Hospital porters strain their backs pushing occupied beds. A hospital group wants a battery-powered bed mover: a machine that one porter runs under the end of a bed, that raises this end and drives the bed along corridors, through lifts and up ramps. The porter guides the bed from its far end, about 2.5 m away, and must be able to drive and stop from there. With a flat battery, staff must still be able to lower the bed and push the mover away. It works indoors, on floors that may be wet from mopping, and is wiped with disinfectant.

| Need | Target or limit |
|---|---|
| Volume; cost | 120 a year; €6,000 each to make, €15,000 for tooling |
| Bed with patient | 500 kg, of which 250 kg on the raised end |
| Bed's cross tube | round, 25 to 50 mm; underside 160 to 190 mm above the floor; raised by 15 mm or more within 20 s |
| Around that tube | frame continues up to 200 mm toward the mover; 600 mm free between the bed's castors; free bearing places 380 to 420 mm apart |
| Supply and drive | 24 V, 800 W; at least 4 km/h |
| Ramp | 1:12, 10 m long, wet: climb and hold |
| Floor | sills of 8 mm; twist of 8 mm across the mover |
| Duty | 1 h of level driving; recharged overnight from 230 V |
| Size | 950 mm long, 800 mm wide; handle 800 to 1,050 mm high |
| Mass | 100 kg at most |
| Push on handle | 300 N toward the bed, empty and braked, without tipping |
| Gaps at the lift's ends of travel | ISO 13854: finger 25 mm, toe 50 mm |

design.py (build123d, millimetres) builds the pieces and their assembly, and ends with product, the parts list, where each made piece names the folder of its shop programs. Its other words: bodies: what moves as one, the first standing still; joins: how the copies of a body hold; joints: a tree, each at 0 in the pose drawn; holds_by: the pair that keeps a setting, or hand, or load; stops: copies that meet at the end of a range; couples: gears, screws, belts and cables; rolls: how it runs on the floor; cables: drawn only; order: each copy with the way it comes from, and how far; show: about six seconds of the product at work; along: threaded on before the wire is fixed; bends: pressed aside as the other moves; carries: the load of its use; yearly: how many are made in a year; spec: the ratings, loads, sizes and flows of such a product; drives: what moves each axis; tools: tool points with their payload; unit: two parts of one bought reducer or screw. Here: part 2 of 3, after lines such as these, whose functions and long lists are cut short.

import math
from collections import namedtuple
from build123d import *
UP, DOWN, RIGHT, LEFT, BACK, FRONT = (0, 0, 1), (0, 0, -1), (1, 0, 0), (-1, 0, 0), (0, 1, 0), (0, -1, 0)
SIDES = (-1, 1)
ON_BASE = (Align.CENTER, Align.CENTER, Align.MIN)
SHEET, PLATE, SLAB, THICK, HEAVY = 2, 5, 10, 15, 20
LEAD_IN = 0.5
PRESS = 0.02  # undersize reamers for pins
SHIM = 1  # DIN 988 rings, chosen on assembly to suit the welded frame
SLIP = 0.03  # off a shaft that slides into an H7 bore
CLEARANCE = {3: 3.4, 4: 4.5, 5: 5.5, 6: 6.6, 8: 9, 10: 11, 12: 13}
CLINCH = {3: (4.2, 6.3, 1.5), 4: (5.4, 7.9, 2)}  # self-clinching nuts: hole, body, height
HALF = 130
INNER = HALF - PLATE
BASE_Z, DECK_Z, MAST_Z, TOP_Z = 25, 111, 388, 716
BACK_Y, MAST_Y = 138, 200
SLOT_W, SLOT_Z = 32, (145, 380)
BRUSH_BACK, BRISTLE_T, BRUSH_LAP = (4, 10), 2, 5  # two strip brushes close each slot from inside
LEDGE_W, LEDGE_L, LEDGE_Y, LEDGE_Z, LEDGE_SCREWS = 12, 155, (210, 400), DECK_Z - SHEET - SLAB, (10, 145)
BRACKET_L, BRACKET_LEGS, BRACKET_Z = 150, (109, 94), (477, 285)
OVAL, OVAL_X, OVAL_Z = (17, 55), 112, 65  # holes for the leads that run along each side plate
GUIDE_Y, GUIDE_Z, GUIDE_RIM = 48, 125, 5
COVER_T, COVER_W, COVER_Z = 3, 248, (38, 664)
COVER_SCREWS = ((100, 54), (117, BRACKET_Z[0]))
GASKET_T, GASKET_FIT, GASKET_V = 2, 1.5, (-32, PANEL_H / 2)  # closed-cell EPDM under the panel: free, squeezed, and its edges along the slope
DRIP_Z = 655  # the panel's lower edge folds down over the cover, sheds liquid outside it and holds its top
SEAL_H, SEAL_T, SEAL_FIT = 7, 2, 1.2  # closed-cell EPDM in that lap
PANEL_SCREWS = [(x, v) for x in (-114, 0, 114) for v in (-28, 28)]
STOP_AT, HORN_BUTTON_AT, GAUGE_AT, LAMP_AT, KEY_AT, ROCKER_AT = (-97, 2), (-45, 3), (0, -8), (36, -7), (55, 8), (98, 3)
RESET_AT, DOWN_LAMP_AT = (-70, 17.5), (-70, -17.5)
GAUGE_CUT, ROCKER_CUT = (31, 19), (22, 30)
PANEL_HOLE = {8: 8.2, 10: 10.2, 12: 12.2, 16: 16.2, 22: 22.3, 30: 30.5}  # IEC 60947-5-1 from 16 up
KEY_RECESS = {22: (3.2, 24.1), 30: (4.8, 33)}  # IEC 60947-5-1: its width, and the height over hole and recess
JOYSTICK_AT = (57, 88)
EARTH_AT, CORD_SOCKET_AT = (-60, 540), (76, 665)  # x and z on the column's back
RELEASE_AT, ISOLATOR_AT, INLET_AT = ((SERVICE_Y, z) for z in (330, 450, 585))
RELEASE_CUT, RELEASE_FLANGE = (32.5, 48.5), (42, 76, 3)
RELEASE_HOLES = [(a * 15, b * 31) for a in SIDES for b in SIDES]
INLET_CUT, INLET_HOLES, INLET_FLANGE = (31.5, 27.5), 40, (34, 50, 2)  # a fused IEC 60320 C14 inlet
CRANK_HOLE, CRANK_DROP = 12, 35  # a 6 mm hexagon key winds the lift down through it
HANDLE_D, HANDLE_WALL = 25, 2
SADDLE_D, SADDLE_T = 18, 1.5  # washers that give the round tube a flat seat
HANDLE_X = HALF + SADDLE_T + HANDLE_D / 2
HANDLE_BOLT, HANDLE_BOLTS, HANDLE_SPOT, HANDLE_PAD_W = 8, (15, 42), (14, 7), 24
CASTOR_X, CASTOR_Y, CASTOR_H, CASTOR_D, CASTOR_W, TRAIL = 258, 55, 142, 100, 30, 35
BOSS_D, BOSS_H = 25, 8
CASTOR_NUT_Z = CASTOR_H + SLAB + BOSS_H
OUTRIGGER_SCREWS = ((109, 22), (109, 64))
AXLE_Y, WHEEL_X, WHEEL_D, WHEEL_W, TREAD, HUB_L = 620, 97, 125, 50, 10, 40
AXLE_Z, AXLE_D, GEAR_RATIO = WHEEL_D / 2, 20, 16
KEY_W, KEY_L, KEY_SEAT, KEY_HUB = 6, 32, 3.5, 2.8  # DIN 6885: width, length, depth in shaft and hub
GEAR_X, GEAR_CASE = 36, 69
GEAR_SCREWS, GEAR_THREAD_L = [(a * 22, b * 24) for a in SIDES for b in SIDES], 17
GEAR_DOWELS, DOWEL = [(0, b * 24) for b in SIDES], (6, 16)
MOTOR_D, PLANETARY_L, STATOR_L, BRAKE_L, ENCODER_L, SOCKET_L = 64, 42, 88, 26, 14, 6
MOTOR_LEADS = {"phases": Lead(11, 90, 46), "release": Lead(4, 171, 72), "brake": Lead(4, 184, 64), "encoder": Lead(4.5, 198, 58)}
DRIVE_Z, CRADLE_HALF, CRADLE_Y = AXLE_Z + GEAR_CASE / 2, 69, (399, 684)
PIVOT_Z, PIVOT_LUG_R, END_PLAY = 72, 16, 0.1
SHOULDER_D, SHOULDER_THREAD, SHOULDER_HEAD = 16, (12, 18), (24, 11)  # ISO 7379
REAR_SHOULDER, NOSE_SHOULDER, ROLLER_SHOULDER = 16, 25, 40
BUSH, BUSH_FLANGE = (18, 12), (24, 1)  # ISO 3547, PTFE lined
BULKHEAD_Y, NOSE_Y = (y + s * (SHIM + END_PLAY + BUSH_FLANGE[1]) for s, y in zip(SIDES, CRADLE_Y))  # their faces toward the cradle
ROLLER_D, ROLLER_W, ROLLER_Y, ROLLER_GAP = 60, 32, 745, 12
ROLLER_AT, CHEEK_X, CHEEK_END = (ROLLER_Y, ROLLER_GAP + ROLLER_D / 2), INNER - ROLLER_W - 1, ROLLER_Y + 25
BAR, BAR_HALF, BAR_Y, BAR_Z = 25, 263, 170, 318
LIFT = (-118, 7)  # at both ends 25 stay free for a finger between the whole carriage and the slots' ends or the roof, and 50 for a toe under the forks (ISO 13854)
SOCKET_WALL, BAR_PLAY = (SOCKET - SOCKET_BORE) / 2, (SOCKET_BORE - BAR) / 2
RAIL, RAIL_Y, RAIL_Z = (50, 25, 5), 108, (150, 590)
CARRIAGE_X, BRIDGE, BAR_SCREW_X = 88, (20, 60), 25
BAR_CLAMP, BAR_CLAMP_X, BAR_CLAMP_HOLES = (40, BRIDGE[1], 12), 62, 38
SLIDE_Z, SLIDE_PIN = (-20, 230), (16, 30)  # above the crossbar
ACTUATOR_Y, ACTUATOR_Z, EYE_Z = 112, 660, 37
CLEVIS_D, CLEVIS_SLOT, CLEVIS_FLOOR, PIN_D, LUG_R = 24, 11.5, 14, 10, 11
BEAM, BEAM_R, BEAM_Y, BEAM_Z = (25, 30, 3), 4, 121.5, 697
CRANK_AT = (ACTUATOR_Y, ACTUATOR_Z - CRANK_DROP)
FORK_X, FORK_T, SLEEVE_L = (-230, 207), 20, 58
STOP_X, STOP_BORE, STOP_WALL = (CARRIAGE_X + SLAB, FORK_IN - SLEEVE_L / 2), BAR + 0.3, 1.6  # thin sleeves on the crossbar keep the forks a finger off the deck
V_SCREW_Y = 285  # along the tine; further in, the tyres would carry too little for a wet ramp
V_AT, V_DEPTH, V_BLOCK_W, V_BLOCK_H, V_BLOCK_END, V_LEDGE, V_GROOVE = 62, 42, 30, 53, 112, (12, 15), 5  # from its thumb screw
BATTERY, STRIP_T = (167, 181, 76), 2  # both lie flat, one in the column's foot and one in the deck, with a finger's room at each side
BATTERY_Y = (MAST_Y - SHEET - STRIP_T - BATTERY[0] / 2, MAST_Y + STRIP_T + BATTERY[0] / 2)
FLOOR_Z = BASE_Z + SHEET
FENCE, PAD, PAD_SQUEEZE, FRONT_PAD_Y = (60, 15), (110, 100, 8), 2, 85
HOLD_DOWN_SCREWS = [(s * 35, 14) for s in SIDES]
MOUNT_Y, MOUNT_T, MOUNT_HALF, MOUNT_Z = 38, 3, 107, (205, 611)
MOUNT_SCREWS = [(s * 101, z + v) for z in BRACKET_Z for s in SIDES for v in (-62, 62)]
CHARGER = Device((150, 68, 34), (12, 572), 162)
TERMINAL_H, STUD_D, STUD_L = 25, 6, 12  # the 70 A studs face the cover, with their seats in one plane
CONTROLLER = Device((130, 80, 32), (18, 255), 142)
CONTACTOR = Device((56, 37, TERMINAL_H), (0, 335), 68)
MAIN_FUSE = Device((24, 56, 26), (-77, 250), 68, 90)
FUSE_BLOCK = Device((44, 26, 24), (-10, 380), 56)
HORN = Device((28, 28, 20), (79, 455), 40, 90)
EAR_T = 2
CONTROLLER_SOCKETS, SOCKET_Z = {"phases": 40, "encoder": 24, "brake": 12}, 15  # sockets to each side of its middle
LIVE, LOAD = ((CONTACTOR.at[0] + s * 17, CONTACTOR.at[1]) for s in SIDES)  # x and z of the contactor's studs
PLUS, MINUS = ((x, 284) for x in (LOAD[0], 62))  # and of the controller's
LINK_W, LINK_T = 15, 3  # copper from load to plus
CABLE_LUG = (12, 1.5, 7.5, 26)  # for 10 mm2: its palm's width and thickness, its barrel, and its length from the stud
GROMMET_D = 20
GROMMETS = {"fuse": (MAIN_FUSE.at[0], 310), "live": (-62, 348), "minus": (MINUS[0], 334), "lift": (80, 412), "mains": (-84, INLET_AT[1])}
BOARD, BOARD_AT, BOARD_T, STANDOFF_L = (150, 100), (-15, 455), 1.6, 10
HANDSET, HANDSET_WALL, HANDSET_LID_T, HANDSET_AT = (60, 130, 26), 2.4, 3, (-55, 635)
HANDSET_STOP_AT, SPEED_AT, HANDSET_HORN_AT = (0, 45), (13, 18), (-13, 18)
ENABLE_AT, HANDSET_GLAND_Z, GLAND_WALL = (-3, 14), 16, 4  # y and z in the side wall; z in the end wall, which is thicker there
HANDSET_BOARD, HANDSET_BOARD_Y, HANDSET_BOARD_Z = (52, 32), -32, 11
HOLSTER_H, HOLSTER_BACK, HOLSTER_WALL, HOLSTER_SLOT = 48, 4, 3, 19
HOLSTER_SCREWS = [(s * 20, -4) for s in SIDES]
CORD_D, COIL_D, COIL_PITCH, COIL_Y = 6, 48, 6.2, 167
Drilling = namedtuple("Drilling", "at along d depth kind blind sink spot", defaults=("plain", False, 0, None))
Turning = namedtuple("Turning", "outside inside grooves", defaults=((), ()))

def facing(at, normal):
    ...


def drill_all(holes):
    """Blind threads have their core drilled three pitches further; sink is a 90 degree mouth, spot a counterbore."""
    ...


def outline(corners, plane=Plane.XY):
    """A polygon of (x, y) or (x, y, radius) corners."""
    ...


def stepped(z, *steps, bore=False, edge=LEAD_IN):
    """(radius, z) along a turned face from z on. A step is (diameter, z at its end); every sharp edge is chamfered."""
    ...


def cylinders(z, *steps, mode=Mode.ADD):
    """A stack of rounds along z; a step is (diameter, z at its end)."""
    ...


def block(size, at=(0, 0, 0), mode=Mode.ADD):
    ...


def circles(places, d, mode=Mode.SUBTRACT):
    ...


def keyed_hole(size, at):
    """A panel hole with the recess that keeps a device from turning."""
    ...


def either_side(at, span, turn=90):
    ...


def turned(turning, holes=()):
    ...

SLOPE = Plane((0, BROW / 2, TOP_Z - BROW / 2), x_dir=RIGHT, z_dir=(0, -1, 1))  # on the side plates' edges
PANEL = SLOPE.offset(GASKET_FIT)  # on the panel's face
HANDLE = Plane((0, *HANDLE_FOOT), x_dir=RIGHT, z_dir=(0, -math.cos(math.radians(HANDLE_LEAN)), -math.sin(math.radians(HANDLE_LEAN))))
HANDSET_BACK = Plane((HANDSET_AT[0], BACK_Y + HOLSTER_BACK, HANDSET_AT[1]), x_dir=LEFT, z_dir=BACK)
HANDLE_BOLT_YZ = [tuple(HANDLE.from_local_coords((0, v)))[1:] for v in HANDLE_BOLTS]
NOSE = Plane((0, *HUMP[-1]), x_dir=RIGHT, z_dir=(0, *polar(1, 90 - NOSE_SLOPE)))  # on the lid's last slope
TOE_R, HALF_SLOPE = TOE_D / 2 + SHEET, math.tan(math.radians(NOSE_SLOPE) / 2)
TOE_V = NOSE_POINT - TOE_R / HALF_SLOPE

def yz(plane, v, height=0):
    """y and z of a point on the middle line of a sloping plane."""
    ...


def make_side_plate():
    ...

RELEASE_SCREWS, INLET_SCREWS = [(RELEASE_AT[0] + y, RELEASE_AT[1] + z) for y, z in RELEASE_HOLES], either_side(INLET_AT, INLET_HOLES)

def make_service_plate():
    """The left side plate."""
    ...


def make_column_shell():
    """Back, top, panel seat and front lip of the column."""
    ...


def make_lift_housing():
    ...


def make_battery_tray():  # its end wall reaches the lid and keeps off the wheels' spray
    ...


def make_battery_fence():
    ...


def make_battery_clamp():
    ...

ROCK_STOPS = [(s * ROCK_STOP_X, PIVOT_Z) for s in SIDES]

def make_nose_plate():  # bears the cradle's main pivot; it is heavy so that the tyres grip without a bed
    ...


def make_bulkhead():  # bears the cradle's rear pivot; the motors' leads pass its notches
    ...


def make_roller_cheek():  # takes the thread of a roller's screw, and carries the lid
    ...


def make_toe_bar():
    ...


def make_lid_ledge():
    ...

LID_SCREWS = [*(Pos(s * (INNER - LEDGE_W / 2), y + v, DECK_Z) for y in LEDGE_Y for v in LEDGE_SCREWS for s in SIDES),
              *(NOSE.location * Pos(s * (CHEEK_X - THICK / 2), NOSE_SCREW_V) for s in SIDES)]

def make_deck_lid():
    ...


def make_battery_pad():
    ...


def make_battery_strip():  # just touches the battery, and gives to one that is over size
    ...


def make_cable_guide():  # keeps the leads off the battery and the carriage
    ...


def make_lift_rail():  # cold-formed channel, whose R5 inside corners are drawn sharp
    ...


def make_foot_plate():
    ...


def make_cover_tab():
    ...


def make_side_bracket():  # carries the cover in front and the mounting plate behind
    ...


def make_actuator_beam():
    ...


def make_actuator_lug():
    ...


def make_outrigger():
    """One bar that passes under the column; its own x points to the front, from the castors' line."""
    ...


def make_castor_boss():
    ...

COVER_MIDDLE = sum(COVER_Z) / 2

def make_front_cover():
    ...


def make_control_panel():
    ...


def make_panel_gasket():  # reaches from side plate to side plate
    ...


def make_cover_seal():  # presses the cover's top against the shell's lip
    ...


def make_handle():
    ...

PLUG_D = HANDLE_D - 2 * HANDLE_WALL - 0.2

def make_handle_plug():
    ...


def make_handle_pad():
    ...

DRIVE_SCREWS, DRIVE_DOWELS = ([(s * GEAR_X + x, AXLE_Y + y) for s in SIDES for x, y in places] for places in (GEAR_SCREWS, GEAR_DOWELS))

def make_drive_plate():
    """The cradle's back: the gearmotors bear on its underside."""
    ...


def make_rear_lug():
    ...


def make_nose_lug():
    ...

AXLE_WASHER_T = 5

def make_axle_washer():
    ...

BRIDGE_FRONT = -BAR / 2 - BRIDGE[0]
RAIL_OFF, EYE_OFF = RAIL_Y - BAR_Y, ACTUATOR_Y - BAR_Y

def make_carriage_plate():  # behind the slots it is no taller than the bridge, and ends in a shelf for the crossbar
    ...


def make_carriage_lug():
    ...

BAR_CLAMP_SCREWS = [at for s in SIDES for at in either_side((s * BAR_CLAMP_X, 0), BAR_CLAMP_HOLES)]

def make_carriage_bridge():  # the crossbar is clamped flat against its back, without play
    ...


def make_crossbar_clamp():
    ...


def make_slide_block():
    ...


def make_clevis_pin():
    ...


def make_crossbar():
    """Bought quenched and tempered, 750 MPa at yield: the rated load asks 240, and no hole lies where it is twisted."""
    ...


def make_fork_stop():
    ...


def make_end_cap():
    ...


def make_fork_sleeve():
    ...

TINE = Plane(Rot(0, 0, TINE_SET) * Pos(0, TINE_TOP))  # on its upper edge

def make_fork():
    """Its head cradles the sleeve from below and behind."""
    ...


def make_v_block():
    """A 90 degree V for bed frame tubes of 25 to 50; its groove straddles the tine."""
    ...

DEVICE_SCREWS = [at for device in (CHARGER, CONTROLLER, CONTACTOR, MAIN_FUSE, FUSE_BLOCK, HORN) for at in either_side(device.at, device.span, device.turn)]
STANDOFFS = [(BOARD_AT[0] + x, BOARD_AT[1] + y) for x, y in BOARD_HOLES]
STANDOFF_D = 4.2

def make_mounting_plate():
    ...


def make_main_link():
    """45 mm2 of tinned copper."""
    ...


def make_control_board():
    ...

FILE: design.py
def make_holster():
    """In the handset's coordinates."""
    width, depth, floor = HANDSET[0] + 1, HANDSET[2] + HANDSET_LID_T + 3, -HANDSET[1] / 2
    with BuildPart() as holster:
        with Locations((0, floor - HOLSTER_WALL, -HOLSTER_BACK)):
            Box(width + 2 * HOLSTER_WALL, HOLSTER_H, HOLSTER_BACK + depth + HOLSTER_WALL, align=(Align.CENTER, Align.MIN, Align.MIN))
            fillet(holster.edges().filter_by(Axis.Y).group_by(Axis.Z)[-1], 5)
            Box(width + 2 * HOLSTER_WALL, HOLSTER_H + 26, HOLSTER_BACK, align=(Align.CENTER, Align.MIN, Align.MIN))
        with Locations((0, floor, 0)):
            Box(width, HANDSET[1], depth, align=(Align.CENTER, Align.MIN, Align.MIN), mode=Mode.SUBTRACT)
        block((HOLSTER_SLOT, HANDSET[1], depth), (0, floor, HANDSET_GLAND_Z - HOLSTER_SLOT / 2), Mode.SUBTRACT)  # for the cord
        drill_all([Drilling((x, y, 0), DOWN, CLEARANCE[4], HOLSTER_BACK, sink=9) for x, y in HOLSTER_SCREWS])
    return holster.part


# ---------------------------------------------------------------- bought parts

def hexagon(flats, z, height, mode=Mode.ADD):
    with BuildSketch(Plane.XY.offset(z)) as shape:
        RegularPolygon(flats / 2, 6, major_radius=False)
    extrude(shape.sketch, height, mode=mode)


def make_cap_screw(d, length):  # ISO 4762
    with BuildPart() as screw:
        cylinders(-length, (d, 0), ({5: 8.5, 8: 13, 10: 16}[d], d))
        hexagon({5: 4, 8: 6, 10: 8}[d], 0.45 * d, d, Mode.SUBTRACT)
    return screw.part


def make_button_screw(d, length):  # ISO 7380
    head, high = {3: 5.7, 4: 7.6, 5: 9.5}[d] / 2, 0.55 * d
    with BuildPart() as screw:
        revolve(outline([(0, -length), (d / 2, -length), (d / 2, 0), (head, 0), (head, 0.15 * high), (0.7 * head, high, d / 2), (0, high)], Plane.XZ))
        hexagon(0.62 * d, 0.4 * high, high, Mode.SUBTRACT)
    return screw.part


def make_countersunk_screw(d, length):  # ISO 10642
    with BuildPart() as screw:
        revolve(outline([(0, -length), (d / 2, -length), (d / 2, -0.62 * d), (1.12 * d, 0), (0, 0)], Plane.XZ))
        hexagon(0.62 * d, -0.44 * d, d, Mode.SUBTRACT)
    return screw.part


def make_tapping_screw(length):  # 2.9, pan head
    with BuildPart() as screw:
        revolve(outline([(0, -length), (0.3, -length), (1.45, 2.3 - length), (1.45, 0), (2.75, 0), (2.75, 2.4, 1), (0, 2.4)], Plane.XZ))
    return screw.part


def make_shoulder_screw(length):  # ISO 7379; its shoulder stands on z = 0
    top = length + SHOULDER_HEAD[1]
    with BuildPart() as screw:
        cylinders(-SHOULDER_THREAD[1], (SHOULDER_THREAD[0], 0), (SHOULDER_D - SLIP, length), (SHOULDER_HEAD[0], top))
        chamfer(screw.edges().group_by(Axis.Z)[-1], 1)
        hexagon(8, top - 6, 6, Mode.SUBTRACT)
    return screw.part


def make_pivot_bush():
    with BuildPart() as bush:
        cylinders(-BUSH_FLANGE[1], (BUSH_FLANGE[0], 0), (BUSH[0] + PRESS, BUSH[1] - BUSH_FLANGE[1]))
        cylinders(-BUSH_FLANGE[1], (SHOULDER_D + 0.04, BUSH[1]), mode=Mode.SUBTRACT)
    return bush.part


def make_nose_roller():
    with BuildPart() as roller:
        cylinders(0, (ROLLER_D, ROLLER_W))
        fillet(roller.edges().filter_by(GeomType.CIRCLE), 3)
        cylinders(0, (SHOULDER_D + 0.2, ROLLER_W), mode=Mode.SUBTRACT)
    return roller.part


def make_slot_brush():
    """From the slot's middle outward; its bristles part round the fork stop."""
    low, length, parted = SLOT_Z[0] - BRUSH_LAP, SLOT_Z[1] - SLOT_Z[0] + 2 * BRUSH_LAP, STOP_BORE + 2 * STOP_WALL
    with BuildPart() as brush:
        block((*BRUSH_BACK, length), (0, (SLOT_W + BRUSH_BACK[1]) / 2, low))
        block((BRISTLE_T, SLOT_W / 2, length), (0, SLOT_W / 4, low))
        block((BRISTLE_T, parted, parted), (0, 0, BAR_Z - parted / 2), Mode.SUBTRACT)
    return brush.part


def make_dowel(d, length):  # ISO 2338
    return turned(Turning(stepped(0, (d, length), edge=d / 10)))


def make_ring(outside, inside, length):
    with BuildPart() as plain:
        cylinders(0, (outside, length))
        cylinders(0, (inside, length), mode=Mode.SUBTRACT)
    return plain.part


def make_saddle_washer():
    with BuildPart() as washer:
        add(make_ring(SADDLE_D, CLEARANCE[HANDLE_BOLT], HANDLE_D / 2))
        drill_all([Drilling((0, -SADDLE_D, SADDLE_T + HANDLE_D / 2), BACK, HANDLE_D, 2 * SADDLE_D)])
    return washer.part


def make_e_clip():  # DIN 6799 8
    with BuildPart() as clip:
        cylinders(0, (16, 1))
        cylinders(0, (8, 1), mode=Mode.SUBTRACT)
        block((16, 6.9, 1), (8, 0, 0), Mode.SUBTRACT)
    return clip.part


NUTS = {4: (7, 3.2), 6: (10, 5.2), 12: (18, 10.8)}  # ISO 4032: across flats, high


def make_nut(d):
    flats, high = NUTS[d]
    with BuildPart() as nut:
        hexagon(flats, 0, high)
        cylinders(0, (d, high), mode=Mode.SUBTRACT)
    return nut.part


def make_clinch_nut(d):
    shank, body, high = CLINCH[d]
    with BuildPart() as nut:
        cylinders(-0.9, (shank, 0), (body, high))
        cylinders(-0.9, (d, high), mode=Mode.SUBTRACT)
    return nut.part


def make_earth_stud():
    with BuildPart() as stud:
        cylinders(0, (4, 10))
    return stud.part


def make_nut_cap():
    with BuildPart() as cap:
        cylinders(0, (BOSS_D, 14.5))
        fillet(cap.edges().group_by(Axis.Z)[-1], 2.5)
        hexagon(NUTS[12][0] - 0.06, 0, 13, Mode.SUBTRACT)
    return cap.part


HUB_Z = WHEEL_X - WHEEL_W / 2 - GEAR_X  # wheel and shaft lie along z, outward from the gear case's middle
SHAFT_END, SHAFT_THREAD_L = HUB_Z + HUB_L - 0.5, 16  # DIN 332 M6 in its end


def key_outline():
    with BuildSketch(Plane.YZ.offset(AXLE_D / 2 - KEY_SEAT)) as seat:
        with Locations((0, HUB_Z + HUB_L / 2)):
            SlotOverall(KEY_L, KEY_W, rotation=90)
    return seat.sketch


def make_wheel_key():  # DIN 6885 A
    with BuildPart() as key:
        extrude(key_outline(), KEY_W)
    return key.part


def make_wheel_centre():
    rim, hub = WHEEL_D / 2 - TREAD, 19
    with BuildPart() as centre:
        section = [(AXLE_D / 2, 0), (hub, 0), (hub + 2, 19, 4), (rim - 7, 19, 4), (rim - 5, 0), (rim, 0), (rim, WHEEL_W), (rim - 5, WHEEL_W),
                   (rim - 7, 29, 4), (hub + 1, 29, 4), (hub, HUB_L), (AXLE_D / 2, HUB_L)]
        revolve(outline([(r, HUB_Z + z, *more) for r, z, *more in section], Plane.XZ))
        block((AXLE_D / 2 + KEY_HUB, KEY_W, HUB_L), ((AXLE_D / 2 + KEY_HUB) / 2, 0, HUB_Z), Mode.SUBTRACT)
    return centre.part


def make_tyre():
    rim, far = WHEEL_D / 2 - TREAD, HUB_Z + WHEEL_W
    with BuildPart() as tyre:
        revolve(outline([(rim, HUB_Z), (WHEEL_D / 2, HUB_Z, 5), (WHEEL_D / 2, far, 5), (rim, far)], Plane.XZ))
    return tyre.part


HOOD_R, HOOD_W, HOOD_TOP, HOOD_LIP, STEM_TOP = 24, 54, 128, 56, CASTOR_NUT_Z + 12.5


def make_castor_stem():
    with BuildPart() as stem:
        cylinders(HOOD_TOP - 16, (16, HOOD_TOP), (32, CASTOR_H), (12, STEM_TOP))
    return stem.part


def make_castor_hood():
    axle_z, half = CASTOR_D / 2, HOOD_W / 2
    with BuildPart() as hood:
        extrude(outline([(-HOOD_R - 1, HOOD_TOP + 1), (-HOOD_R - 1, HOOD_LIP), (TRAIL - 36, axle_z - 38, 34), (TRAIL + 48, axle_z - 38, 36),
                         (TRAIL + 30, axle_z + 36, 40), (HOOD_R, HOOD_TOP + 1)], Plane.YZ), half + 1, both=True)
        with BuildPart(mode=Mode.INTERSECT) as plan:
            extrude(outline([(-half + 4, -HOOD_R, 20), (half - 4, -HOOD_R, 20), (half, TRAIL, 200), (half - 5, 2 * TRAIL + 20), (-half + 5, 2 * TRAIL + 20), (-half, TRAIL, 200)]), HOOD_TOP)
            fillet(plan.edges().group_by(Axis.Z)[-1], 5)
        with Locations(facing((0, TRAIL, axle_z), RIGHT)):
            Cylinder(CASTOR_D / 2 + 3, CASTOR_W + 2, mode=Mode.SUBTRACT)
            Cylinder(4.05, CASTOR_W + 14, mode=Mode.SUBTRACT)
        block((CASTOR_W + 2, 4 * TRAIL, HOOD_LIP), mode=Mode.SUBTRACT)
        cylinders(HOOD_TOP - 16.5, (16.1, HOOD_TOP), mode=Mode.SUBTRACT)
    return hood.part


def make_castor_wheel():
    with BuildPart() as wheel:
        Cylinder(CASTOR_D / 2, CASTOR_W)
        fillet(wheel.edges().filter_by(GeomType.CIRCLE), 7)
        Cylinder(4, CASTOR_W + 13.6)
    return wheel.part


CROWN_D, CROWN_L, ROTOR_SHAFT_D = 48, 40, 12
STATOR_AT = GEAR_CASE / 2 + PLANETARY_L  # from the axle
BRAKE_AT = STATOR_AT + STATOR_L
ENCODER_AT = BRAKE_AT + BRAKE_L
GEAR_THREADS = [Drilling((s * GEAR_CASE / 2, y, z), (-s, 0, 0), 8, GEAR_THREAD_L) for s in SIDES for z, y in GEAR_SCREWS]


def make_gearhead_case():
    """A planetary and a bevel stage; it bolts on by either of two faces, and so serves left and right."""
    with BuildPart() as case:
        Box(GEAR_CASE, GEAR_CASE, GEAR_CASE)
        fillet(case.edges().filter_by(Axis.Z), 3)
        with Locations(facing((0, 0, 0), FRONT)):
            Cylinder(MOTOR_D / 2, STATOR_AT, align=ON_BASE)
        drill_all([Drilling((0, 0, 0), FRONT, ROTOR_SHAFT_D + 0.1, STATOR_AT), *GEAR_THREADS,
                   *(Drilling((s * GEAR_CASE / 2, y, z), (-s, 0, 0), DOWEL[0] - PRESS / 2, DOWEL[1] / 2) for s in SIDES for z, y in GEAR_DOWELS)])
        cylinders(-CROWN_L / 2 - 0.1, (CROWN_D + 0.4, CROWN_L / 2 + 0.1), (25.1, GEAR_CASE / 2), mode=Mode.SUBTRACT)
    return case.part


def make_gearhead_output():
    with BuildPart() as output:
        cylinders(-CROWN_L / 2, (CROWN_D, CROWN_L / 2), (25, HUB_Z), (AXLE_D - SLIP, SHAFT_END))
        chamfer(output.edges().group_by(Axis.Z)[-1], LEAD_IN)
        extrude(key_outline(), KEY_W, mode=Mode.SUBTRACT)
        drill_all([Drilling((0, 0, SHAFT_END), DOWN, 6, SHAFT_THREAD_L)])
    return output.part


def motor_sockets(*names):
    """The motor's pieces lie along z from the axle, and their sockets face outward, along y."""
    for lead in (MOTOR_LEADS[name] for name in names):
        with Locations(facing((0, MOTOR_D / 2 - 4, lead.socket), BACK)):
            Cylinder(lead.d / 2 + 3, SOCKET_L + 4, align=ON_BASE)


def make_motor_stator():
    with BuildPart() as stator:
        cylinders(STATOR_AT, (MOTOR_D, STATOR_AT + 26), (MOTOR_D - 2, BRAKE_AT - 10), (MOTOR_D, BRAKE_AT))
        cylinders(STATOR_AT, (ROTOR_SHAFT_D + 0.1, STATOR_AT + 10), (32, BRAKE_AT - 10), (ROTOR_SHAFT_D + 0.1, BRAKE_AT), mode=Mode.SUBTRACT)
        motor_sockets("phases")
    return stator.part


def make_motor_rotor():
    """With the sun wheel's shaft at one end, the brake disc and the encoder's magnet at the other."""
    with BuildPart() as rotor:
        cylinders(CROWN_D / 2 + 0.3, (ROTOR_SHAFT_D, STATOR_AT + 10.2), (31, BRAKE_AT - 10.2), (ROTOR_SHAFT_D, BRAKE_AT + 5), (44, BRAKE_AT + 9), (ROTOR_SHAFT_D, ENCODER_AT + 4))
    return rotor.part


def make_motor_brake():
    """Applied by springs; its coil lifts it, or a cam inside that a Bowden cable pulls."""
    with BuildPart() as brake:
        cylinders(BRAKE_AT, (MOTOR_D, ENCODER_AT))
        cylinders(BRAKE_AT, (14, BRAKE_AT + 4.7), (46, BRAKE_AT + 9.3), (14, ENCODER_AT), mode=Mode.SUBTRACT)
        motor_sockets("release", "brake")
    return brake.part


def make_motor_encoder():
    with BuildPart() as encoder:
        cylinders(ENCODER_AT, (MOTOR_D - 2, ENCODER_AT + ENCODER_L))
        cylinders(ENCODER_AT, (16, ENCODER_AT + 6), mode=Mode.SUBTRACT)
        motor_sockets("encoder")
    return encoder.part


RELEASE_DEPTH, RELEASE_ARM, RELEASE_SWING, VANE = 33, 80, 90, (4, 12, 8)


def make_release_housing():
    """Pulls both brakes' cables and opens the stop loop; a detent holds its lever at either end."""
    with BuildPart() as housing:
        with BuildSketch():
            RectangleRounded(*RELEASE_FLANGE[:2], 5)
            circles(RELEASE_HOLES, CLEARANCE[4])
        extrude(amount=RELEASE_FLANGE[2])
        with BuildSketch():
            RectangleRounded(RELEASE_CUT[0] - 0.5, RELEASE_CUT[1] - 0.5, 2)
        extrude(amount=-RELEASE_DEPTH)
        cylinders(-24, (10.1, RELEASE_FLANGE[2]), mode=Mode.SUBTRACT)
        room = VANE[0] / 2 + VANE[1] + 1
        block((room, room, VANE[2] + 0.2), ((VANE[0] - room) / 2, (VANE[0] - room) / 2, -18.1), Mode.SUBTRACT)
    return housing.part


def make_release_lever():
    with BuildPart() as lever:
        with BuildSketch(Plane.XY.offset(7)):
            with Locations((0, -RELEASE_ARM / 2)):
                SlotCenterToCenter(RELEASE_ARM, 16, rotation=90)
        extrude(amount=8)
        fillet(lever.edges().group_by(Axis.Z)[-1], 2)
        cylinders(-23.8, (10, RELEASE_FLANGE[2] + 0.2), (22, 12))
        block(VANE, (0, -VANE[1] / 2, -18))
    return lever.part


EYE_DROP = ACTUATOR_Z - BAR_Z - EYE_Z
NOSE_DROP = EYE_DROP - LIFT[1] - 20
ACTUATOR_MOTOR = (44, 48, 164)  # offset to the front, diameter, its end below the top pin


def clevis():
    """The slot and pin hole of an actuator's end at the origin."""
    block((CLEVIS_SLOT, 2 * CLEVIS_D, 2 * CLEVIS_FLOOR), (0, 0, -CLEVIS_FLOOR), Mode.SUBTRACT)
    drill_all([Drilling((-CLEVIS_D, 0, 0), RIGHT, PIN_D, 2 * CLEVIS_D)])


def make_actuator_case():
    offset, motor_d, motor_end = ACTUATOR_MOTOR
    with BuildPart() as case:
        cylinders(-NOSE_DROP, (36, -54))
        with BuildSketch(Plane.XY.offset(-54)):
            with Locations((0, -offset / 2 - 1)):
                SlotOverall(offset + motor_d - 2, motor_d, rotation=90)
        extrude(amount=38)
        with Locations((0, -offset, -motor_end)):
            Cylinder(motor_d / 2 - 1, motor_end - 54, align=ON_BASE)
        cylinders(-16, (CLEVIS_D, CLEVIS_D / 2))
        clevis()
        with BuildSketch(Plane((-motor_d / 2 + 6, 0, -CRANK_DROP), z_dir=LEFT)):  # the socket on its worm shaft
            Circle(8)
            RegularPolygon(3, 6, major_radius=False, mode=Mode.SUBTRACT)
        extrude(amount=14)
        cylinders(-NOSE_DROP, (22.1, 12 - NOSE_DROP), (28, -60), mode=Mode.SUBTRACT)
    return case.part


def make_actuator_rod():
    nut_z = 32 + LIFT[1] - LIFT[0]
    with BuildPart() as rod:
        cylinders(-CLEVIS_D / 2, (CLEVIS_D, 20), (22, nut_z), (27.9, nut_z + 12))
        clevis()
    return rod.part


def knob(thread, length, neck, neck_h, head, head_h):
    with BuildPart() as screw:
        cylinders(neck_h, (head, neck_h + head_h))
        fillet(screw.edges().filter_by(GeomType.CIRCLE), head_h / 3)
        cylinders(-length, (thread, 0), (neck, neck_h))
    return screw.part


CLAMP_L, THUMB_L = 8, 28


def make_clamp_knob():
    return knob(5, CLAMP_L, 10, 2, 20, 10)


def make_thumb_screw():
    return knob(8, THUMB_L, 14, 5, 20, 7)


DEEP, SHALLOW, LEGEND_T, PANEL_NUT_H = 38, 20, 1, 4


def key_lug(size, length=SHEET):
    """Stands in the recess of a keyed hole."""
    width, height = KEY_RECESS[size]
    reach = height - PANEL_HOLE[size] / 2 - 0.3
    block((width - 0.2, reach, length), (0, reach / 2, -length))


def panel_device(thread, depth, *head, edge=0.8, lug=SHEET):
    """Its head stands on z = 0, and its threaded barrel passes the panel."""
    with BuildPart() as device:
        cylinders(-depth, (thread, 0), *head)
        fillet(device.edges().group_by(Axis.Z)[-1], edge)
        if thread in KEY_RECESS:
            key_lug(thread, lug)
    return device.part


def make_stop_button():
    return panel_device(22, DEEP, (28, 8), (22, 16), (36, 28), edge=6, lug=LEGEND_T + SHEET)


def make_stop_legend():
    with BuildPart() as legend:
        with BuildSketch():
            with Locations((0, -1)):
                RectangleRounded(33, 50, 3)
            add(keyed_hole(22, (0, 0)), mode=Mode.SUBTRACT)
        extrude(amount=LEGEND_T)
    return legend.part


def twist_switch(bezel, grip):
    with BuildPart() as switch:
        add(panel_device(22, DEEP, (bezel, 4), (bezel - 7, 8)))
        with Locations(Location((0, 0, 8), (0, 0, 45))):
            Box(*grip, align=ON_BASE)
        fillet(switch.edges().group_by(Axis.Z)[-1].sort_by(SortBy.LENGTH)[:2], 4)
    return switch.part


def make_key_switch():
    return twist_switch(26, (16, 2.5, 14))


def make_isolator():
    return twist_switch(34, (24, 7, 12))


def make_push_button():
    return panel_device(16, SHALLOW, (22, 2), (17, 4))


def make_small_device(bezel):
    return panel_device(8, SHALLOW, (bezel, 2), (bezel - 3, 6), edge=2.5)


def make_handset_stop():
    return panel_device(16, SHALLOW, (19, 5), (14, 9), (24, 17), edge=4)


def make_speed_control():
    return panel_device(10, SHALLOW - 4, (14, 2), (22, 12), edge=2)


def make_panel_nut(thread):
    return make_ring(round(1.15 * thread + 2), thread, PANEL_NUT_H)


def snap_in(cut, depth, face):
    """A body that clips into a 2 mm panel; face is the size of what stands on, or is sunk into, its bezel."""
    with BuildPart() as device:
        block((cut[0] - 0.3, cut[1] - 0.3, depth), (0, 0, -depth))
        block((cut[0] + 3, cut[1] + 3, 2))
        barb = [(cut[0] / 2 - 0.2, -SHEET - 6), (cut[0] / 2 + 0.5, -SHEET), (-cut[0] / 2 - 0.5, -SHEET), (-cut[0] / 2 + 0.2, -SHEET - 6)]
        extrude(outline(barb, Plane.XZ), 3, both=True)
        block((*face[:2], abs(face[2])), (0, 0, 2 + min(face[2], 0)), Mode.ADD if face[2] > 0 else Mode.SUBTRACT)
    return device.part


def make_battery_gauge():
    return snap_in(GAUGE_CUT, SHALLOW, (26, 12, -0.6))


def make_lift_rocker():
    with BuildPart() as rocker:
        add(snap_in(ROCKER_CUT, SHALLOW, (18, 25, 1)))
        extrude(outline([(-12, 3), (12, 3), (12, 6.5), (0, 4), (-12, 6.5)], Plane.YZ), 8.5, both=True)
    return rocker.part


INLET_DEPTH, INLET_MOUTH, INLET_MOUTH_X = 24, (16, 24), 5


def make_mains_inlet():
    with BuildPart() as inlet:
        with BuildSketch():
            RectangleRounded(*INLET_FLANGE[:2], 8)
            circles(either_side((0, 0), INLET_HOLES), CLEARANCE[3])
        extrude(amount=INLET_FLANGE[2])
        with BuildSketch():
            RectangleRounded(INLET_CUT[0] - 0.5, INLET_CUT[1] - 0.5, 1.5)
        extrude(amount=-INLET_DEPTH)
        block((*INLET_MOUTH, 16), (INLET_MOUTH_X, 0, INLET_FLANGE[2] - 16), Mode.SUBTRACT)
        for x, y in ((-2, -7), (2, 0), (-2, 7)):
            block((4, 2, 11), (INLET_MOUTH_X + x, y, INLET_FLANGE[2] - 16))
        block((8, INLET_MOUTH[1], 1), (-10, 0, INLET_FLANGE[2]))  # the fuse drawer
    return inlet.part


def make_inlet_cap():
    with BuildPart() as cap:
        with BuildSketch():
            RectangleRounded(INLET_MOUTH[0] + 5, INLET_MOUTH[1] + 5, 3)
        extrude(amount=4)
        block((INLET_MOUTH[0] + 0.2, INLET_MOUTH[1] + 0.2, 4), (0, 0, -4))
    return cap.part


GLAND_BODY, GLAND_L = 22, 50


def make_cord_gland():  # M12; its spiral tail is drawn as a cone
    with BuildPart() as gland:
        cylinders(-8, (12, 5.5), (16.7, GLAND_BODY))
        fillet(gland.edges().group_by(Axis.Z)[-1], 2)
        hexagon(15, 0, 3.5)
        with Locations((0, 0, GLAND_BODY)):
            Cone(6, 4.5, GLAND_L - GLAND_BODY, align=ON_BASE)
        cylinders(-8, (CORD_D + 0.2, GLAND_L), mode=Mode.SUBTRACT)
    return gland.part


CORD_SOCKET_DEPTH, CORD_THREAD, CORD_OUTLET = 14, (5, 13), (23, 30)  # IEC 61076-2-101; the outlet's height off the wall, and its length


def make_cord_socket():
    return panel_device(16, CORD_SOCKET_DEPTH, (20, 3), (12, CORD_THREAD[1]), edge=LEAD_IN)


def make_cord_plug():
    with BuildPart() as angled:
        cylinders(CORD_THREAD[0], (15, 16), (13, CORD_OUTLET[0] + 7))
        fillet(angled.edges().group_by(Axis.Z)[-1], 3)
        with Locations(facing((0, 0, CORD_OUTLET[0]), FRONT)):
            Cylinder(5, CORD_OUTLET[1], align=ON_BASE)
        cylinders(CORD_THREAD[0], (12, CORD_THREAD[1]), mode=Mode.SUBTRACT)
    return angled.part


STICK_PIVOT, STICK_DOME, STICK_DEPTH = -2, 21, 34


def make_joystick_base():
    with BuildPart() as base:
        with Locations((0, 0, STICK_PIVOT)):
            Sphere(STICK_DOME)
        split(bisect_by=Plane.XY.offset(5), keep=Keep.TOP)
        cylinders(-STICK_DEPTH, (30, 0), (40, 5))
        key_lug(30)
        with Locations((0, 0, STICK_PIVOT)):
            Sphere(7.05, mode=Mode.SUBTRACT)
        with Locations((0, 0, STICK_PIVOT + 3)):
            Cone(5, 11.5, STICK_DOME, align=ON_BASE, mode=Mode.SUBTRACT)
    return base.part


STICK_TOP = 64


def make_joystick_knob():
    with BuildPart() as stick:
        with BuildSketch(Plane.XZ):
            with BuildLine():
                Polyline((13, STICK_TOP), (0, STICK_TOP), (0, 10), (18, 10), (18, 22))
                Spline((18, 22), (23.5, 41), (20, 56), (13, STICK_TOP), tangents=((0, 1), (-1, 0.8)))
            make_face()
        revolve()
        with Locations((0, 0, STICK_PIVOT)):
            Sphere(STICK_DOME + 0.5, mode=Mode.SUBTRACT)
            Sphere(7)
        cylinders(STICK_PIVOT, (6, 25))
    return stick.part


def make_joystick_button():
    with BuildPart() as button:
        cylinders(STICK_TOP, (25, STICK_TOP + 2.5))
        fillet(button.edges().group_by(Axis.Z)[-1], 2)
    return button.part


TERMINAL = (BATTERY[0] / 2 - 10, BATTERY[1] / 2 - 13.5, BATTERY[2] - 12)  # tip of an M5 post


def make_battery():
    with BuildPart() as battery:
        block(BATTERY)
        fillet(battery.edges().filter_by(Axis.X), 4)
        for s in SIDES:
            block((36, 28, 25), (BATTERY[0] / 2, s * (TERMINAL[1] + 0.5), TERMINAL[2] - 12), Mode.SUBTRACT)
            with Locations(facing((TERMINAL[0], s * TERMINAL[1], TERMINAL[2]), LEFT)):
                Cylinder(5, 8, align=ON_BASE)
    return battery.part


def eared_box(device, corner=3):
    """A case on a mounting strip with two screw holes."""
    with BuildPart() as case:
        with BuildSketch():
            RectangleRounded(*device.size[:2], corner)
        extrude(amount=device.size[2])
        with BuildSketch():
            SlotOverall(device.span + 11, 11, rotation=device.turn)
            circles(either_side((0, 0), device.span, device.turn), CLEARANCE[4])
        extrude(amount=EAR_T)
    return case.part


def make_charger():
    return eared_box(CHARGER)


def make_main_fuse():
    return eared_box(MAIN_FUSE)


def make_control_fuse():
    return eared_box(FUSE_BLOCK)


def on_case(device, *places):
    """Places on the mounting plate, from a device's middle."""
    return [(x - device.at[0], z - device.at[1]) for x, z in places]


def studs(places):
    with Locations(*[(*at, TERMINAL_H) for at in places]):
        Cylinder(STUD_D / 2, STUD_L, align=ON_BASE)


def make_traction_controller():
    """The motors' sockets face down; the battery's studs stand on a step along its top, between ribs that keep the lugs straight."""
    width, length, height = CONTROLLER.size
    terminals = on_case(CONTROLLER, PLUS, MINUS)
    step = length - 2 * terminals[0][1]
    with BuildPart() as controller:
        add(eared_box(CONTROLLER))
        with Locations((0, 0, height)), GridLocations(8, 0, 14, 1):
            Box(4, length, 10, mode=Mode.SUBTRACT)
        block((width, step, height), (0, terminals[0][1], TERMINAL_H), Mode.SUBTRACT)
        for (x, y), seat in zip(terminals, (LINK_W, CABLE_LUG[0])):
            for s in SIDES:
                block((2, step, CABLE_LUG[1]), (x + s * (seat / 2 + 1.2), y, TERMINAL_H))
        for name, x in CONTROLLER_SOCKETS.items():
            with Locations(*[facing((s * x, -length / 2, SOCKET_Z), FRONT) for s in SIDES]):
                Cylinder(MOTOR_LEADS[name].d / 2 + 3, SOCKET_L, align=ON_BASE)
        studs(terminals)
    return controller.part


def make_contactor():
    with BuildPart() as contactor:
        add(eared_box(CONTACTOR))
        block((4, CONTACTOR.size[1], STUD_L), (0, 0, TERMINAL_H))  # a barrier between its studs
        studs(on_case(CONTACTOR, LIVE, LOAD))
    return contactor.part


def make_cable_lug():
    width, t, barrel, length = CABLE_LUG
    with BuildPart() as lug:
        with BuildSketch():
            with Locations((width / 4, 0)):
                SlotCenterToCenter(width / 2, width)
            circles([(0, 0)], STUD_D + 0.4)
        extrude(amount=t)
        with Locations(facing((length, 0, barrel / 2), LEFT)):
            Cylinder(barrel / 2, length - 0.8 * width, align=ON_BASE)
    return lug.part


def make_horn():
    with BuildPart() as horn:
        add(eared_box(HORN, corner=HORN.size[0] / 2 - 1))
        cylinders(16, (6, HORN.size[2]), mode=Mode.SUBTRACT)
    return horn.part


GROMMET_LIP = 2.5

def grommet(hole, t):
    """For a round or oval hole in a sheet that lies on z = 0."""
    with BuildPart() as rubber:
        for grown, low, high, mode in ((GROMMET_LIP, -GROMMET_LIP, 0, Mode.ADD), (0, 0, t, Mode.ADD), (GROMMET_LIP, t, t + GROMMET_LIP, Mode.ADD),
                                       (-GROMMET_LIP, -GROMMET_LIP, t + GROMMET_LIP, Mode.SUBTRACT)):
            width, length = (size + 2 * grown for size in hole)
            with BuildSketch(Plane.XY.offset(low)):
                SlotOverall(length, width, rotation=90) if length > width else Circle(width / 2)
            extrude(amount=high - low, mode=mode)
    return rubber.part


def make_grommet():
    return grommet((GROMMET_D, GROMMET_D), MOUNT_T)


def make_oval_grommet():
    return grommet(OVAL, SHEET)


def make_crank_plug():
    with BuildPart() as stopper:
        cylinders(-GROMMET_LIP, (CRANK_HOLE + 2 * GROMMET_LIP, 0), (CRANK_HOLE, PLATE), (CRANK_HOLE + 1.2, PLATE + 2))
    return stopper.part


# ---------------------------------------------------------------- where everything stands

def upright(x):
    """For plates drawn in y and z: their thickness runs from x to the right."""
    return Plane.YZ.offset(x).location


def across(y):
    """For plates drawn in x and z: their thickness runs from y to the front."""
    return Plane.XZ.offset(-y).location


def lift_by(z):
    return Pos(0, 0, z)


def on_panel(at, z=0):
    return PANEL.location * Pos(*at, z)


def on_back(at, z=0):
    return Plane((at[0], BACK_Y + z, at[1]), x_dir=LEFT, z_dir=BACK).location


def on_side(at, z=0):
    return Plane((-HALF - z, *at), x_dir=FRONT, z_dir=LEFT).location


def on_lid(at, z=0):
    return HANDSET_BACK.location * Pos(*at, HANDSET[2] + HANDSET_LID_T + z)


FLIP = Rot(180, 0, 0)
AXLES = [Pos(s * GEAR_X, AXLE_Y, AXLE_Z) * Rot(0, 90 * s, 0) for s in SIDES]
MOTORS = [at * Rot(90, 0, 0) for at in AXLES]
CASTORS = [Pos(s * CASTOR_X, CASTOR_Y) for s in SIDES]
CARRIAGE = Pos(0, BAR_Y, BAR_Z) * upright(0)
FORKS = [CARRIAGE * Pos(0, BAR_PLAY, x) for x in FORK_X]  # drawn up against the bar by their knobs
V_BLOCKS = [fork * TINE.location * Pos(V_SCREW_Y, 0) for fork in FORKS]
SLIDES = [CARRIAGE * Pos(RAIL_OFF, z) * Rot(90 - 90 * s, 0, 0) * lift_by(CARRIAGE_X) for s in SIDES for z in SLIDE_Z]
CLEVISES = [facing((CLEVIS_D / 2, ACTUATOR_Y, z), LEFT) for z in (ACTUATOR_Z, BAR_Z + EYE_Z)]
BATTERIES = [Pos(0, y, z) * Rot(0, 0, 90 * s) for s, y, z in zip(SIDES, BATTERY_Y, (BASE_Z, FLOOR_Z))]  # their terminals face away from each other
FENCE_X = BATTERY[1] / 2 + STRIP_T
MOUNT = across(MOUNT_Y - MOUNT_T)
STICK = Pos(*JOYSTICK_AT, TOP_Z)
HANDSET_PCB = HANDSET_BACK.location * Pos(0, HANDSET_BOARD_Y, HANDSET_BOARD_Z)
ENABLE = HANDSET_BACK.location * facing((-HANDSET[0] / 2, *ENABLE_AT), LEFT)
GLAND = HANDSET_BACK.location * facing((0, -HANDSET[1] / 2, HANDSET_GLAND_Z), FRONT)
PIVOTS = [facing((0, y, PIVOT_Z), (0, s, 0)) for s, y in zip(SIDES, CRADLE_Y)]  # on the cradle's lugs, outward
ROLLERS = [facing((s * CHEEK_X, *ROLLER_AT), (s, 0, 0)) for s in SIDES]
STUDS = {at: MOUNT * Pos(*at, TERMINAL_H + t) for at, t in ((LIVE, CABLE_LUG[1]), (LOAD, LINK_T), (PLUS, LINK_T), (MINUS, CABLE_LUG[1]))}  # on top of lug or link
CABLE_LUGS = [MOUNT * Pos(*at, TERMINAL_H) * Rot(0, 0, math.degrees(math.atan2(to[1] - at[1], to[0] - at[0]))) for at, to in ((LIVE, GROMMETS["live"]), (MINUS, GROMMETS["minus"]))]
WASHER = (12, 6.4, 1.6)  # ISO 7089 M6
BOARD_Y = MOUNT_Y - STANDOFF_L
GUIDES = [Pos(s * OVAL_X, GUIDE_Y, GUIDE_Z) * Rot(0, 0, 90 - 90 * s) for s in SIDES]
UNDER_PANEL = -SHEET - PANEL_NUT_H

if __name__ == "__main__":
    ledge, rail, foot, tab, bracket, gear_case = make_lid_ledge(), make_lift_rail(), make_foot_plate(), make_cover_tab(), make_side_bracket(), make_gearhead_case()
    hood, fork, v_block, m4_screw, clinch = make_castor_hood(), make_fork(), make_v_block(), make_button_screw(4, 8), make_clinch_nut(4)
    assembly = Compound(children=[
        upright(-HALF) * make_service_plate(),  # Service plate-1
        upright(INNER) * make_side_plate(),  # Side plate-1
        Location() * make_column_shell(),  # Column shell-1
        Location() * make_lift_housing(),  # Lift housing-1
        Location() * make_battery_tray(),  # Battery tray-1
        *[Pos(0, y, z) * upright(x) * make_battery_fence() for y, z in zip(BATTERY_Y, (BASE_Z, FLOOR_Z)) for x in (-FENCE_X - PLATE, FENCE_X)],  # Battery fence
        *[at * make_cable_guide() for at in GUIDES],  # Cable guide
        across(BULKHEAD_Y) * make_bulkhead(),  # Bulkhead-1
        across(NOSE_Y + HEAVY) * make_nose_plate(),  # Nose plate-1
        *[upright(x) * make_roller_cheek() for x in (-CHEEK_X, CHEEK_X - THICK)],  # Roller cheek
        Pos(0, *yz(NOSE, TOE_V, -TOE_R)) * upright(0) * make_toe_bar(),  # Toe bar-1
        *[at * lift_by((INNER - CHEEK_X - ROLLER_W) / 2) * make_nose_roller() for at in ROLLERS],  # Nose roller
        *[at * make_shoulder_screw(ROLLER_SHOULDER) for at in ROLLERS],  # Roller screw
        *[Pos(s * (INNER - LEDGE_W / 2), y, LEDGE_Z + SLAB / 2) * ledge for y in LEDGE_Y for s in SIDES],  # Lid ledge
        *[Pos(s * (INNER - BRUSH_BACK[0] / 2), BAR_Y) * Rot(0, 0, turn) * make_slot_brush() for s in SIDES for turn in (0, 180)],  # Slot brush
        *[Pos(s * INNER, RAIL_Y, RAIL_Z[0]) * Rot(0, 0, 90 * s) * rail for s in SIDES],  # Lift rail
        *[lift_by(BASE_Z + SLAB * (s < 0)) * Rot(0, 90 - 90 * s, 0) * foot for s in SIDES],  # Foot plate
        *[Pos(0, COVER_T + PLATE * (s > 0)) * Rot(0, 0, 90 - 90 * s) * across(0) * tab for s in SIDES],  # Cover tab
        *[Pos(s * INNER, 0, z) * Rot(0, -90 * s, 0) * bracket for z in BRACKET_Z for s in SIDES],  # Side bracket
        Pos(0, BEAM_Y, BEAM_Z) * upright(0) * make_actuator_beam(),  # Actuator beam-1
        Pos(0, ACTUATOR_Y, ACTUATOR_Z) * upright(-SLAB / 2) * make_actuator_lug(),  # Actuator lug-1
        lift_by(COVER_MIDDLE) * across(COVER_T) * make_front_cover(),  # Front cover-1
        *[facing((s * x, 0, z), FRONT) * m4_screw for s in SIDES for x, z in COVER_SCREWS],  # Cover screw
        *[facing((s * COVER_SCREWS[1][0], COVER_T + SHEET, BRACKET_Z[0]), BACK) * clinch for s in SIDES],  # Cover clinch nut
        *[facing((x, MOUNT_Y + SHEET, z), BACK) * clinch for x, z in MOUNT_SCREWS],  # Bracket clinch nut
        Location() * make_deck_lid(),  # Deck lid-1
        *[at * make_button_screw(4, 10) for at in LID_SCREWS],  # Lid screw
        Location() * make_battery_clamp(),  # Battery clamp-1
        *[Pos(*at, FLOOR_Z) * make_button_screw(5, 10) for at in HOLD_DOWN_SCREWS],  # Battery clamp screw
        *[Pos(0, y, z + BATTERY[2] - PAD_SQUEEZE) * make_battery_pad() for y, z in ((FRONT_PAD_Y, BASE_Z), (BATTERY_Y[1], FLOOR_Z))],  # Battery pad
        *[at * Rot(0, 0, 90 * k) * lift_by(14 * (k % 2 == 0)) * upright(BATTERY[k % 2] / 2) * make_battery_strip() for at in BATTERIES for k in range(4)],  # Battery strip
        HANDLE.location * make_handle(),  # Handle-1
        *[HANDLE.location * Pos(s * HANDLE_X, 0) * Plane(x_dir=(s, 0, 0), origin=(0, 0, 0), z_dir=BACK).location * make_handle_plug() for s in SIDES],  # Handle plug
        *[HANDLE.location * Pos(s * HALF, v) * Rot(0, 90 * s, 0) * make_saddle_washer() for s in SIDES for v in HANDLE_BOLTS],  # Saddle washer
        *[HANDLE.location * Pos(s * INNER, 0) * Rot(0, -90 * s, 0) * make_handle_pad() for s in SIDES],  # Handle pad
        *[facing((s * (HANDLE_X + PLUG_D / 2 - HANDLE_SPOT[1]), y, z), (s, 0, 0)) * make_cap_screw(HANDLE_BOLT, 35) for s in SIDES for y, z in HANDLE_BOLT_YZ],  # Handle screw

        Pos(0, CASTOR_Y) * Rot(0, 0, -90) * make_outrigger(),  # Outrigger-1
        *[facing((s * x, y, BASE_Z - SLAB), DOWN) * make_countersunk_screw(8, 20) for s in SIDES for x, y in OUTRIGGER_SCREWS],  # Outrigger screw
        *[at * lift_by(CASTOR_H + SLAB) * make_castor_boss() for at in CASTORS],  # Castor boss
        *[at * make_castor_stem() for at in CASTORS],  # Castor stem
        *[at * hood for at in CASTORS],  # Castor hood
        *[at * facing((0, TRAIL, CASTOR_D / 2), RIGHT) * make_castor_wheel() for at in CASTORS],  # Castor wheel
        *[at * lift_by(CASTOR_NUT_Z) * make_nut(12) for at in CASTORS],  # Castor nut
        *[at * lift_by(CASTOR_NUT_Z) * make_nut_cap() for at in CASTORS],  # Nut cap

        lift_by(DRIVE_Z) * make_drive_plate(),  # Drive plate-1
        across(CRADLE_Y[0] + THICK) * make_rear_lug(),  # Rear lug-1
        across(CRADLE_Y[1]) * make_nose_lug(),  # Nose lug-1
        *[at * make_ring(22, SHOULDER_D + 0.1, SHIM) for at in PIVOTS],  # Pivot shim
        *[at * lift_by(SHIM + END_PLAY + BUSH_FLANGE[1]) * make_pivot_bush() for at in PIVOTS],  # Pivot bush
        PIVOTS[0] * make_shoulder_screw(REAR_SHOULDER),  # Rear pivot screw-1
        PIVOTS[1] * make_shoulder_screw(NOSE_SHOULDER),  # Nose pivot screw-1
        *[facing((x, CRADLE_Y[1], z), BACK) * make_shoulder_screw(NOSE_SHOULDER) for x, z in ROCK_STOPS],  # Rock stop
        *[at * gear_case for at in AXLES],  # Gearhead case
        *[at * make_gearhead_output() for at in AXLES],  # Gearhead output
        *[at * make_motor_stator() for at in MOTORS],  # Motor stator
        *[at * make_motor_rotor() for at in MOTORS],  # Motor rotor
        *[at * make_motor_brake() for at in MOTORS],  # Motor brake
        *[at * make_motor_encoder() for at in MOTORS],  # Motor encoder
        *[Pos(*at, DRIVE_Z - DOWEL[1] / 2) * make_dowel(*DOWEL) for at in DRIVE_DOWELS],  # Motor dowel
        *[Pos(*at, DRIVE_Z + SLAB) * make_cap_screw(8, 25) for at in DRIVE_SCREWS],  # Motor screw
        *[at * make_wheel_key() for at in AXLES],  # Wheel key
        *[at * make_wheel_centre() for at in AXLES],  # Wheel centre
        *[at * make_tyre() for at in AXLES],  # Tyre
        *[at * lift_by(HUB_Z + HUB_L) * make_axle_washer() for at in AXLES],  # Axle washer
        *[at * lift_by(HUB_Z + HUB_L + AXLE_WASHER_T) * make_countersunk_screw(6, 20) for at in AXLES],  # Axle screw
        on_side(RELEASE_AT) * make_release_housing(),  # Release housing-1
        on_side(RELEASE_AT) * make_release_lever(),  # Release lever-1
        *[on_side(at, RELEASE_FLANGE[2]) * m4_screw for at in RELEASE_SCREWS],  # Release screw

        CARRIAGE * make_carriage_bridge(),  # Carriage bridge-1
        *[CARRIAGE * lift_by(x) * make_carriage_plate() for x in (-CARRIAGE_X - SLAB, CARRIAGE_X)],  # Carriage plate
        CARRIAGE * lift_by(-SLAB / 2) * make_carriage_lug(),  # Carriage lug-1
        *[at * make_dowel(*SLIDE_PIN) for at in SLIDES],  # Slide pin
        *[at * lift_by(SLAB) * make_ring(22, SLIDE_PIN[0] + 0.1, SHIM) for at in SLIDES],  # Slide shim
        *[at * lift_by(SLAB + SHIM) * make_slide_block() for at in SLIDES],  # Slide block
        Pos(0, ACTUATOR_Y, ACTUATOR_Z) * make_actuator_case(),  # Lift actuator-1
        Pos(0, ACTUATOR_Y, BAR_Z + EYE_Z) * make_actuator_rod(),  # Actuator rod-1
        *[at * make_clevis_pin() for at in CLEVISES],  # Clevis pin
        *[Pos(-CLEVIS_D / 2 - 0.2, ACTUATOR_Y, z) * Plane(origin=(0, 0, 0), x_dir=BACK, z_dir=LEFT).location * make_e_clip() for z in (ACTUATOR_Z, BAR_Z + EYE_Z)],  # Clevis clip
        upright(-HALF) * Pos(*CRANK_AT) * make_crank_plug(),  # Crank plug-1
        CARRIAGE * make_crossbar(),  # Crossbar-1
        facing((BAR_SCREW_X, BAR_Y + BRIDGE_FRONT, BAR_Z), FRONT) * make_cap_screw(5, 30),  # Crossbar screw-1
        *[Pos(s * BAR_CLAMP_X, 0, BAR_Z) * across(BAR_Y + BAR / 2 + BAR_CLAMP[2]) * make_crossbar_clamp() for s in SIDES],  # Crossbar clamp
        *[facing((x, BAR_Y + BRIDGE_FRONT, BAR_Z + z), FRONT) * make_cap_screw(10, 55) for x, z in BAR_CLAMP_SCREWS],  # Clamp screw
        *[CARRIAGE * Rot(90 - 90 * s, 0, 0) * lift_by(STOP_X[0]) * make_fork_stop() for s in SIDES],  # Fork stop
        *[CARRIAGE * Rot(90 - 90 * s, 0, 0) * lift_by(BAR_HALF) * make_end_cap() for s in SIDES],  # End cap
        *[CARRIAGE * Rot(90 - 90 * s, 0, 0) * lift_by(BAR_HALF + PLATE) * make_countersunk_screw(5, 16) for s in SIDES],  # End cap screw
        *[at * make_fork_sleeve() for at in FORKS],  # Fork sleeve
        *[at * lift_by(-FORK_T / 2) * fork for at in FORKS],  # Fork
        *[at * facing((0, BAR / 2 - BAR_PLAY + CLAMP_L, 0), BACK) * make_clamp_knob() for at in FORKS],  # Clamp knob
        *[at * lift_by(-V_BLOCK_W / 2) * v_block for at in V_BLOCKS],  # V block
        *[at * facing((0, V_LEDGE[1], 0), BACK) * make_thumb_screw() for at in V_BLOCKS],  # Thumb screw

        Location() * make_control_panel(),  # Control panel-1
        SLOPE.offset(-SHEET).location * make_panel_gasket(),  # Panel gasket-1
        lift_by(DRIP_Z + 1) * across(SEAL_T - SEAL_FIT) * make_cover_seal(),  # Cover seal-1
        *[on_panel(at) * make_button_screw(3, 8) for at in PANEL_SCREWS],  # Panel screw
        *[on_panel(at, -2 * SHEET - GASKET_FIT) * FLIP * make_clinch_nut(3) for at in PANEL_SCREWS],  # Panel clinch nut
        on_panel(STOP_AT) * make_stop_legend(),  # Stop legend-1
        on_panel(STOP_AT, LEGEND_T) * make_stop_button(),  # Stop button-1
        on_panel(KEY_AT) * make_key_switch(),  # Key switch-1
        on_panel(RESET_AT) * make_small_device(10),  # Reset button-1
        on_panel(DOWN_LAMP_AT) * make_small_device(11),  # Down lamp-1
        on_panel(LAMP_AT) * make_small_device(13),  # Power lamp-1
        on_panel(GAUGE_AT) * make_battery_gauge(),  # Battery gauge-1
        on_panel(ROCKER_AT) * make_lift_rocker(),  # Lift rocker-1
        *[at * make_push_button() for at in (on_panel(HORN_BUTTON_AT), on_lid(HANDSET_HORN_AT))],  # Horn button
        on_side(ISOLATOR_AT) * make_isolator(),  # Isolator-1
        on_side(INLET_AT) * make_mains_inlet(),  # Mains inlet-1
        *[on_side(at, INLET_FLANGE[2]) * make_button_screw(3, 8) for at in INLET_SCREWS],  # Inlet screw
        on_side(INLET_AT, INLET_FLANGE[2]) * Pos(INLET_MOUTH_X, 0) * make_inlet_cap(),  # Inlet cap-1
        on_back(EARTH_AT) * FLIP * make_earth_stud(),  # Earth stud-1
        on_back(EARTH_AT, -SHEET) * FLIP * make_ring(8, 4.3, 0.5),  # Earth washer-1
        on_back(EARTH_AT, -SHEET - 0.5) * FLIP * make_ring(9, 4.3, 0.8),  # Earth tag-1
        on_back(EARTH_AT, -SHEET - 1.3) * FLIP * make_nut(4),  # Earth nut-1
        *[at * make_panel_nut(22) for at in (on_panel(STOP_AT, UNDER_PANEL), on_panel(KEY_AT, UNDER_PANEL), on_side(ISOLATOR_AT, -PLATE - PANEL_NUT_H))],  # Large panel nut
        *[at * make_panel_nut(16) for at in (on_panel(HORN_BUTTON_AT, UNDER_PANEL), *(on_lid(p, -HANDSET_LID_T - PANEL_NUT_H) for p in (HANDSET_HORN_AT, HANDSET_STOP_AT)))],  # Button nut
        *[on_panel(at, UNDER_PANEL) * make_panel_nut(8) for at in (RESET_AT, DOWN_LAMP_AT, LAMP_AT)],  # Small panel nut
        STICK * make_joystick_base(),  # Joystick base-1
        STICK * make_joystick_knob(),  # Joystick knob-1
        STICK * make_joystick_button(),  # Joystick button-1
        STICK * lift_by(UNDER_PANEL) * make_panel_nut(30),  # Joystick nut-1
        across(MOUNT_Y) * make_mounting_plate(),  # Mounting plate-1
        *[MOUNT * Pos(*at) * m4_screw for at in MOUNT_SCREWS],  # Plate screw
        MOUNT * Pos(*CHARGER.at) * make_charger(),  # Charger-1
        MOUNT * Pos(*CONTROLLER.at) * make_traction_controller(),  # Traction controller-1
        MOUNT * Pos(*CONTACTOR.at) * make_contactor(),  # Contactor-1
        MOUNT * Pos(*PLUS, TERMINAL_H) * make_main_link(),  # Main link-1
        *[at * make_cable_lug() for at in CABLE_LUGS],  # Cable lug
        *[at * make_ring(*WASHER) for at in STUDS.values()],  # Terminal washer
        *[at * lift_by(WASHER[2]) * make_nut(STUD_D) for at in STUDS.values()],  # Terminal nut
        MOUNT * Pos(*MAIN_FUSE.at) * make_main_fuse(),  # Main fuse-1
        MOUNT * Pos(*FUSE_BLOCK.at) * make_control_fuse(),  # Control fuse-1
        MOUNT * Pos(*HORN.at) * make_horn(),  # Horn-1
        *[MOUNT * Pos(*at, EAR_T) * m4_screw for at in DEVICE_SCREWS],  # Device screw
        *[MOUNT * Pos(*at, -MOUNT_T) * FLIP * clinch for at in DEVICE_SCREWS],  # Device clinch nut
        *[across(MOUNT_Y) * Pos(*at) * make_ring(STANDOFF_D, 3, STANDOFF_L) for at in STANDOFFS],  # Standoff
        across(BOARD_Y) * Pos(*BOARD_AT) * make_control_board(),  # Control board-1
        *[across(BOARD_Y - BOARD_T) * Pos(*at) * make_button_screw(3, 6) for at in STANDOFFS],  # Board screw
        *[at * make_battery() for at in BATTERIES],  # Battery
        *[across(MOUNT_Y) * Pos(*at) * make_grommet() for at in GROMMETS.values()],  # Grommet
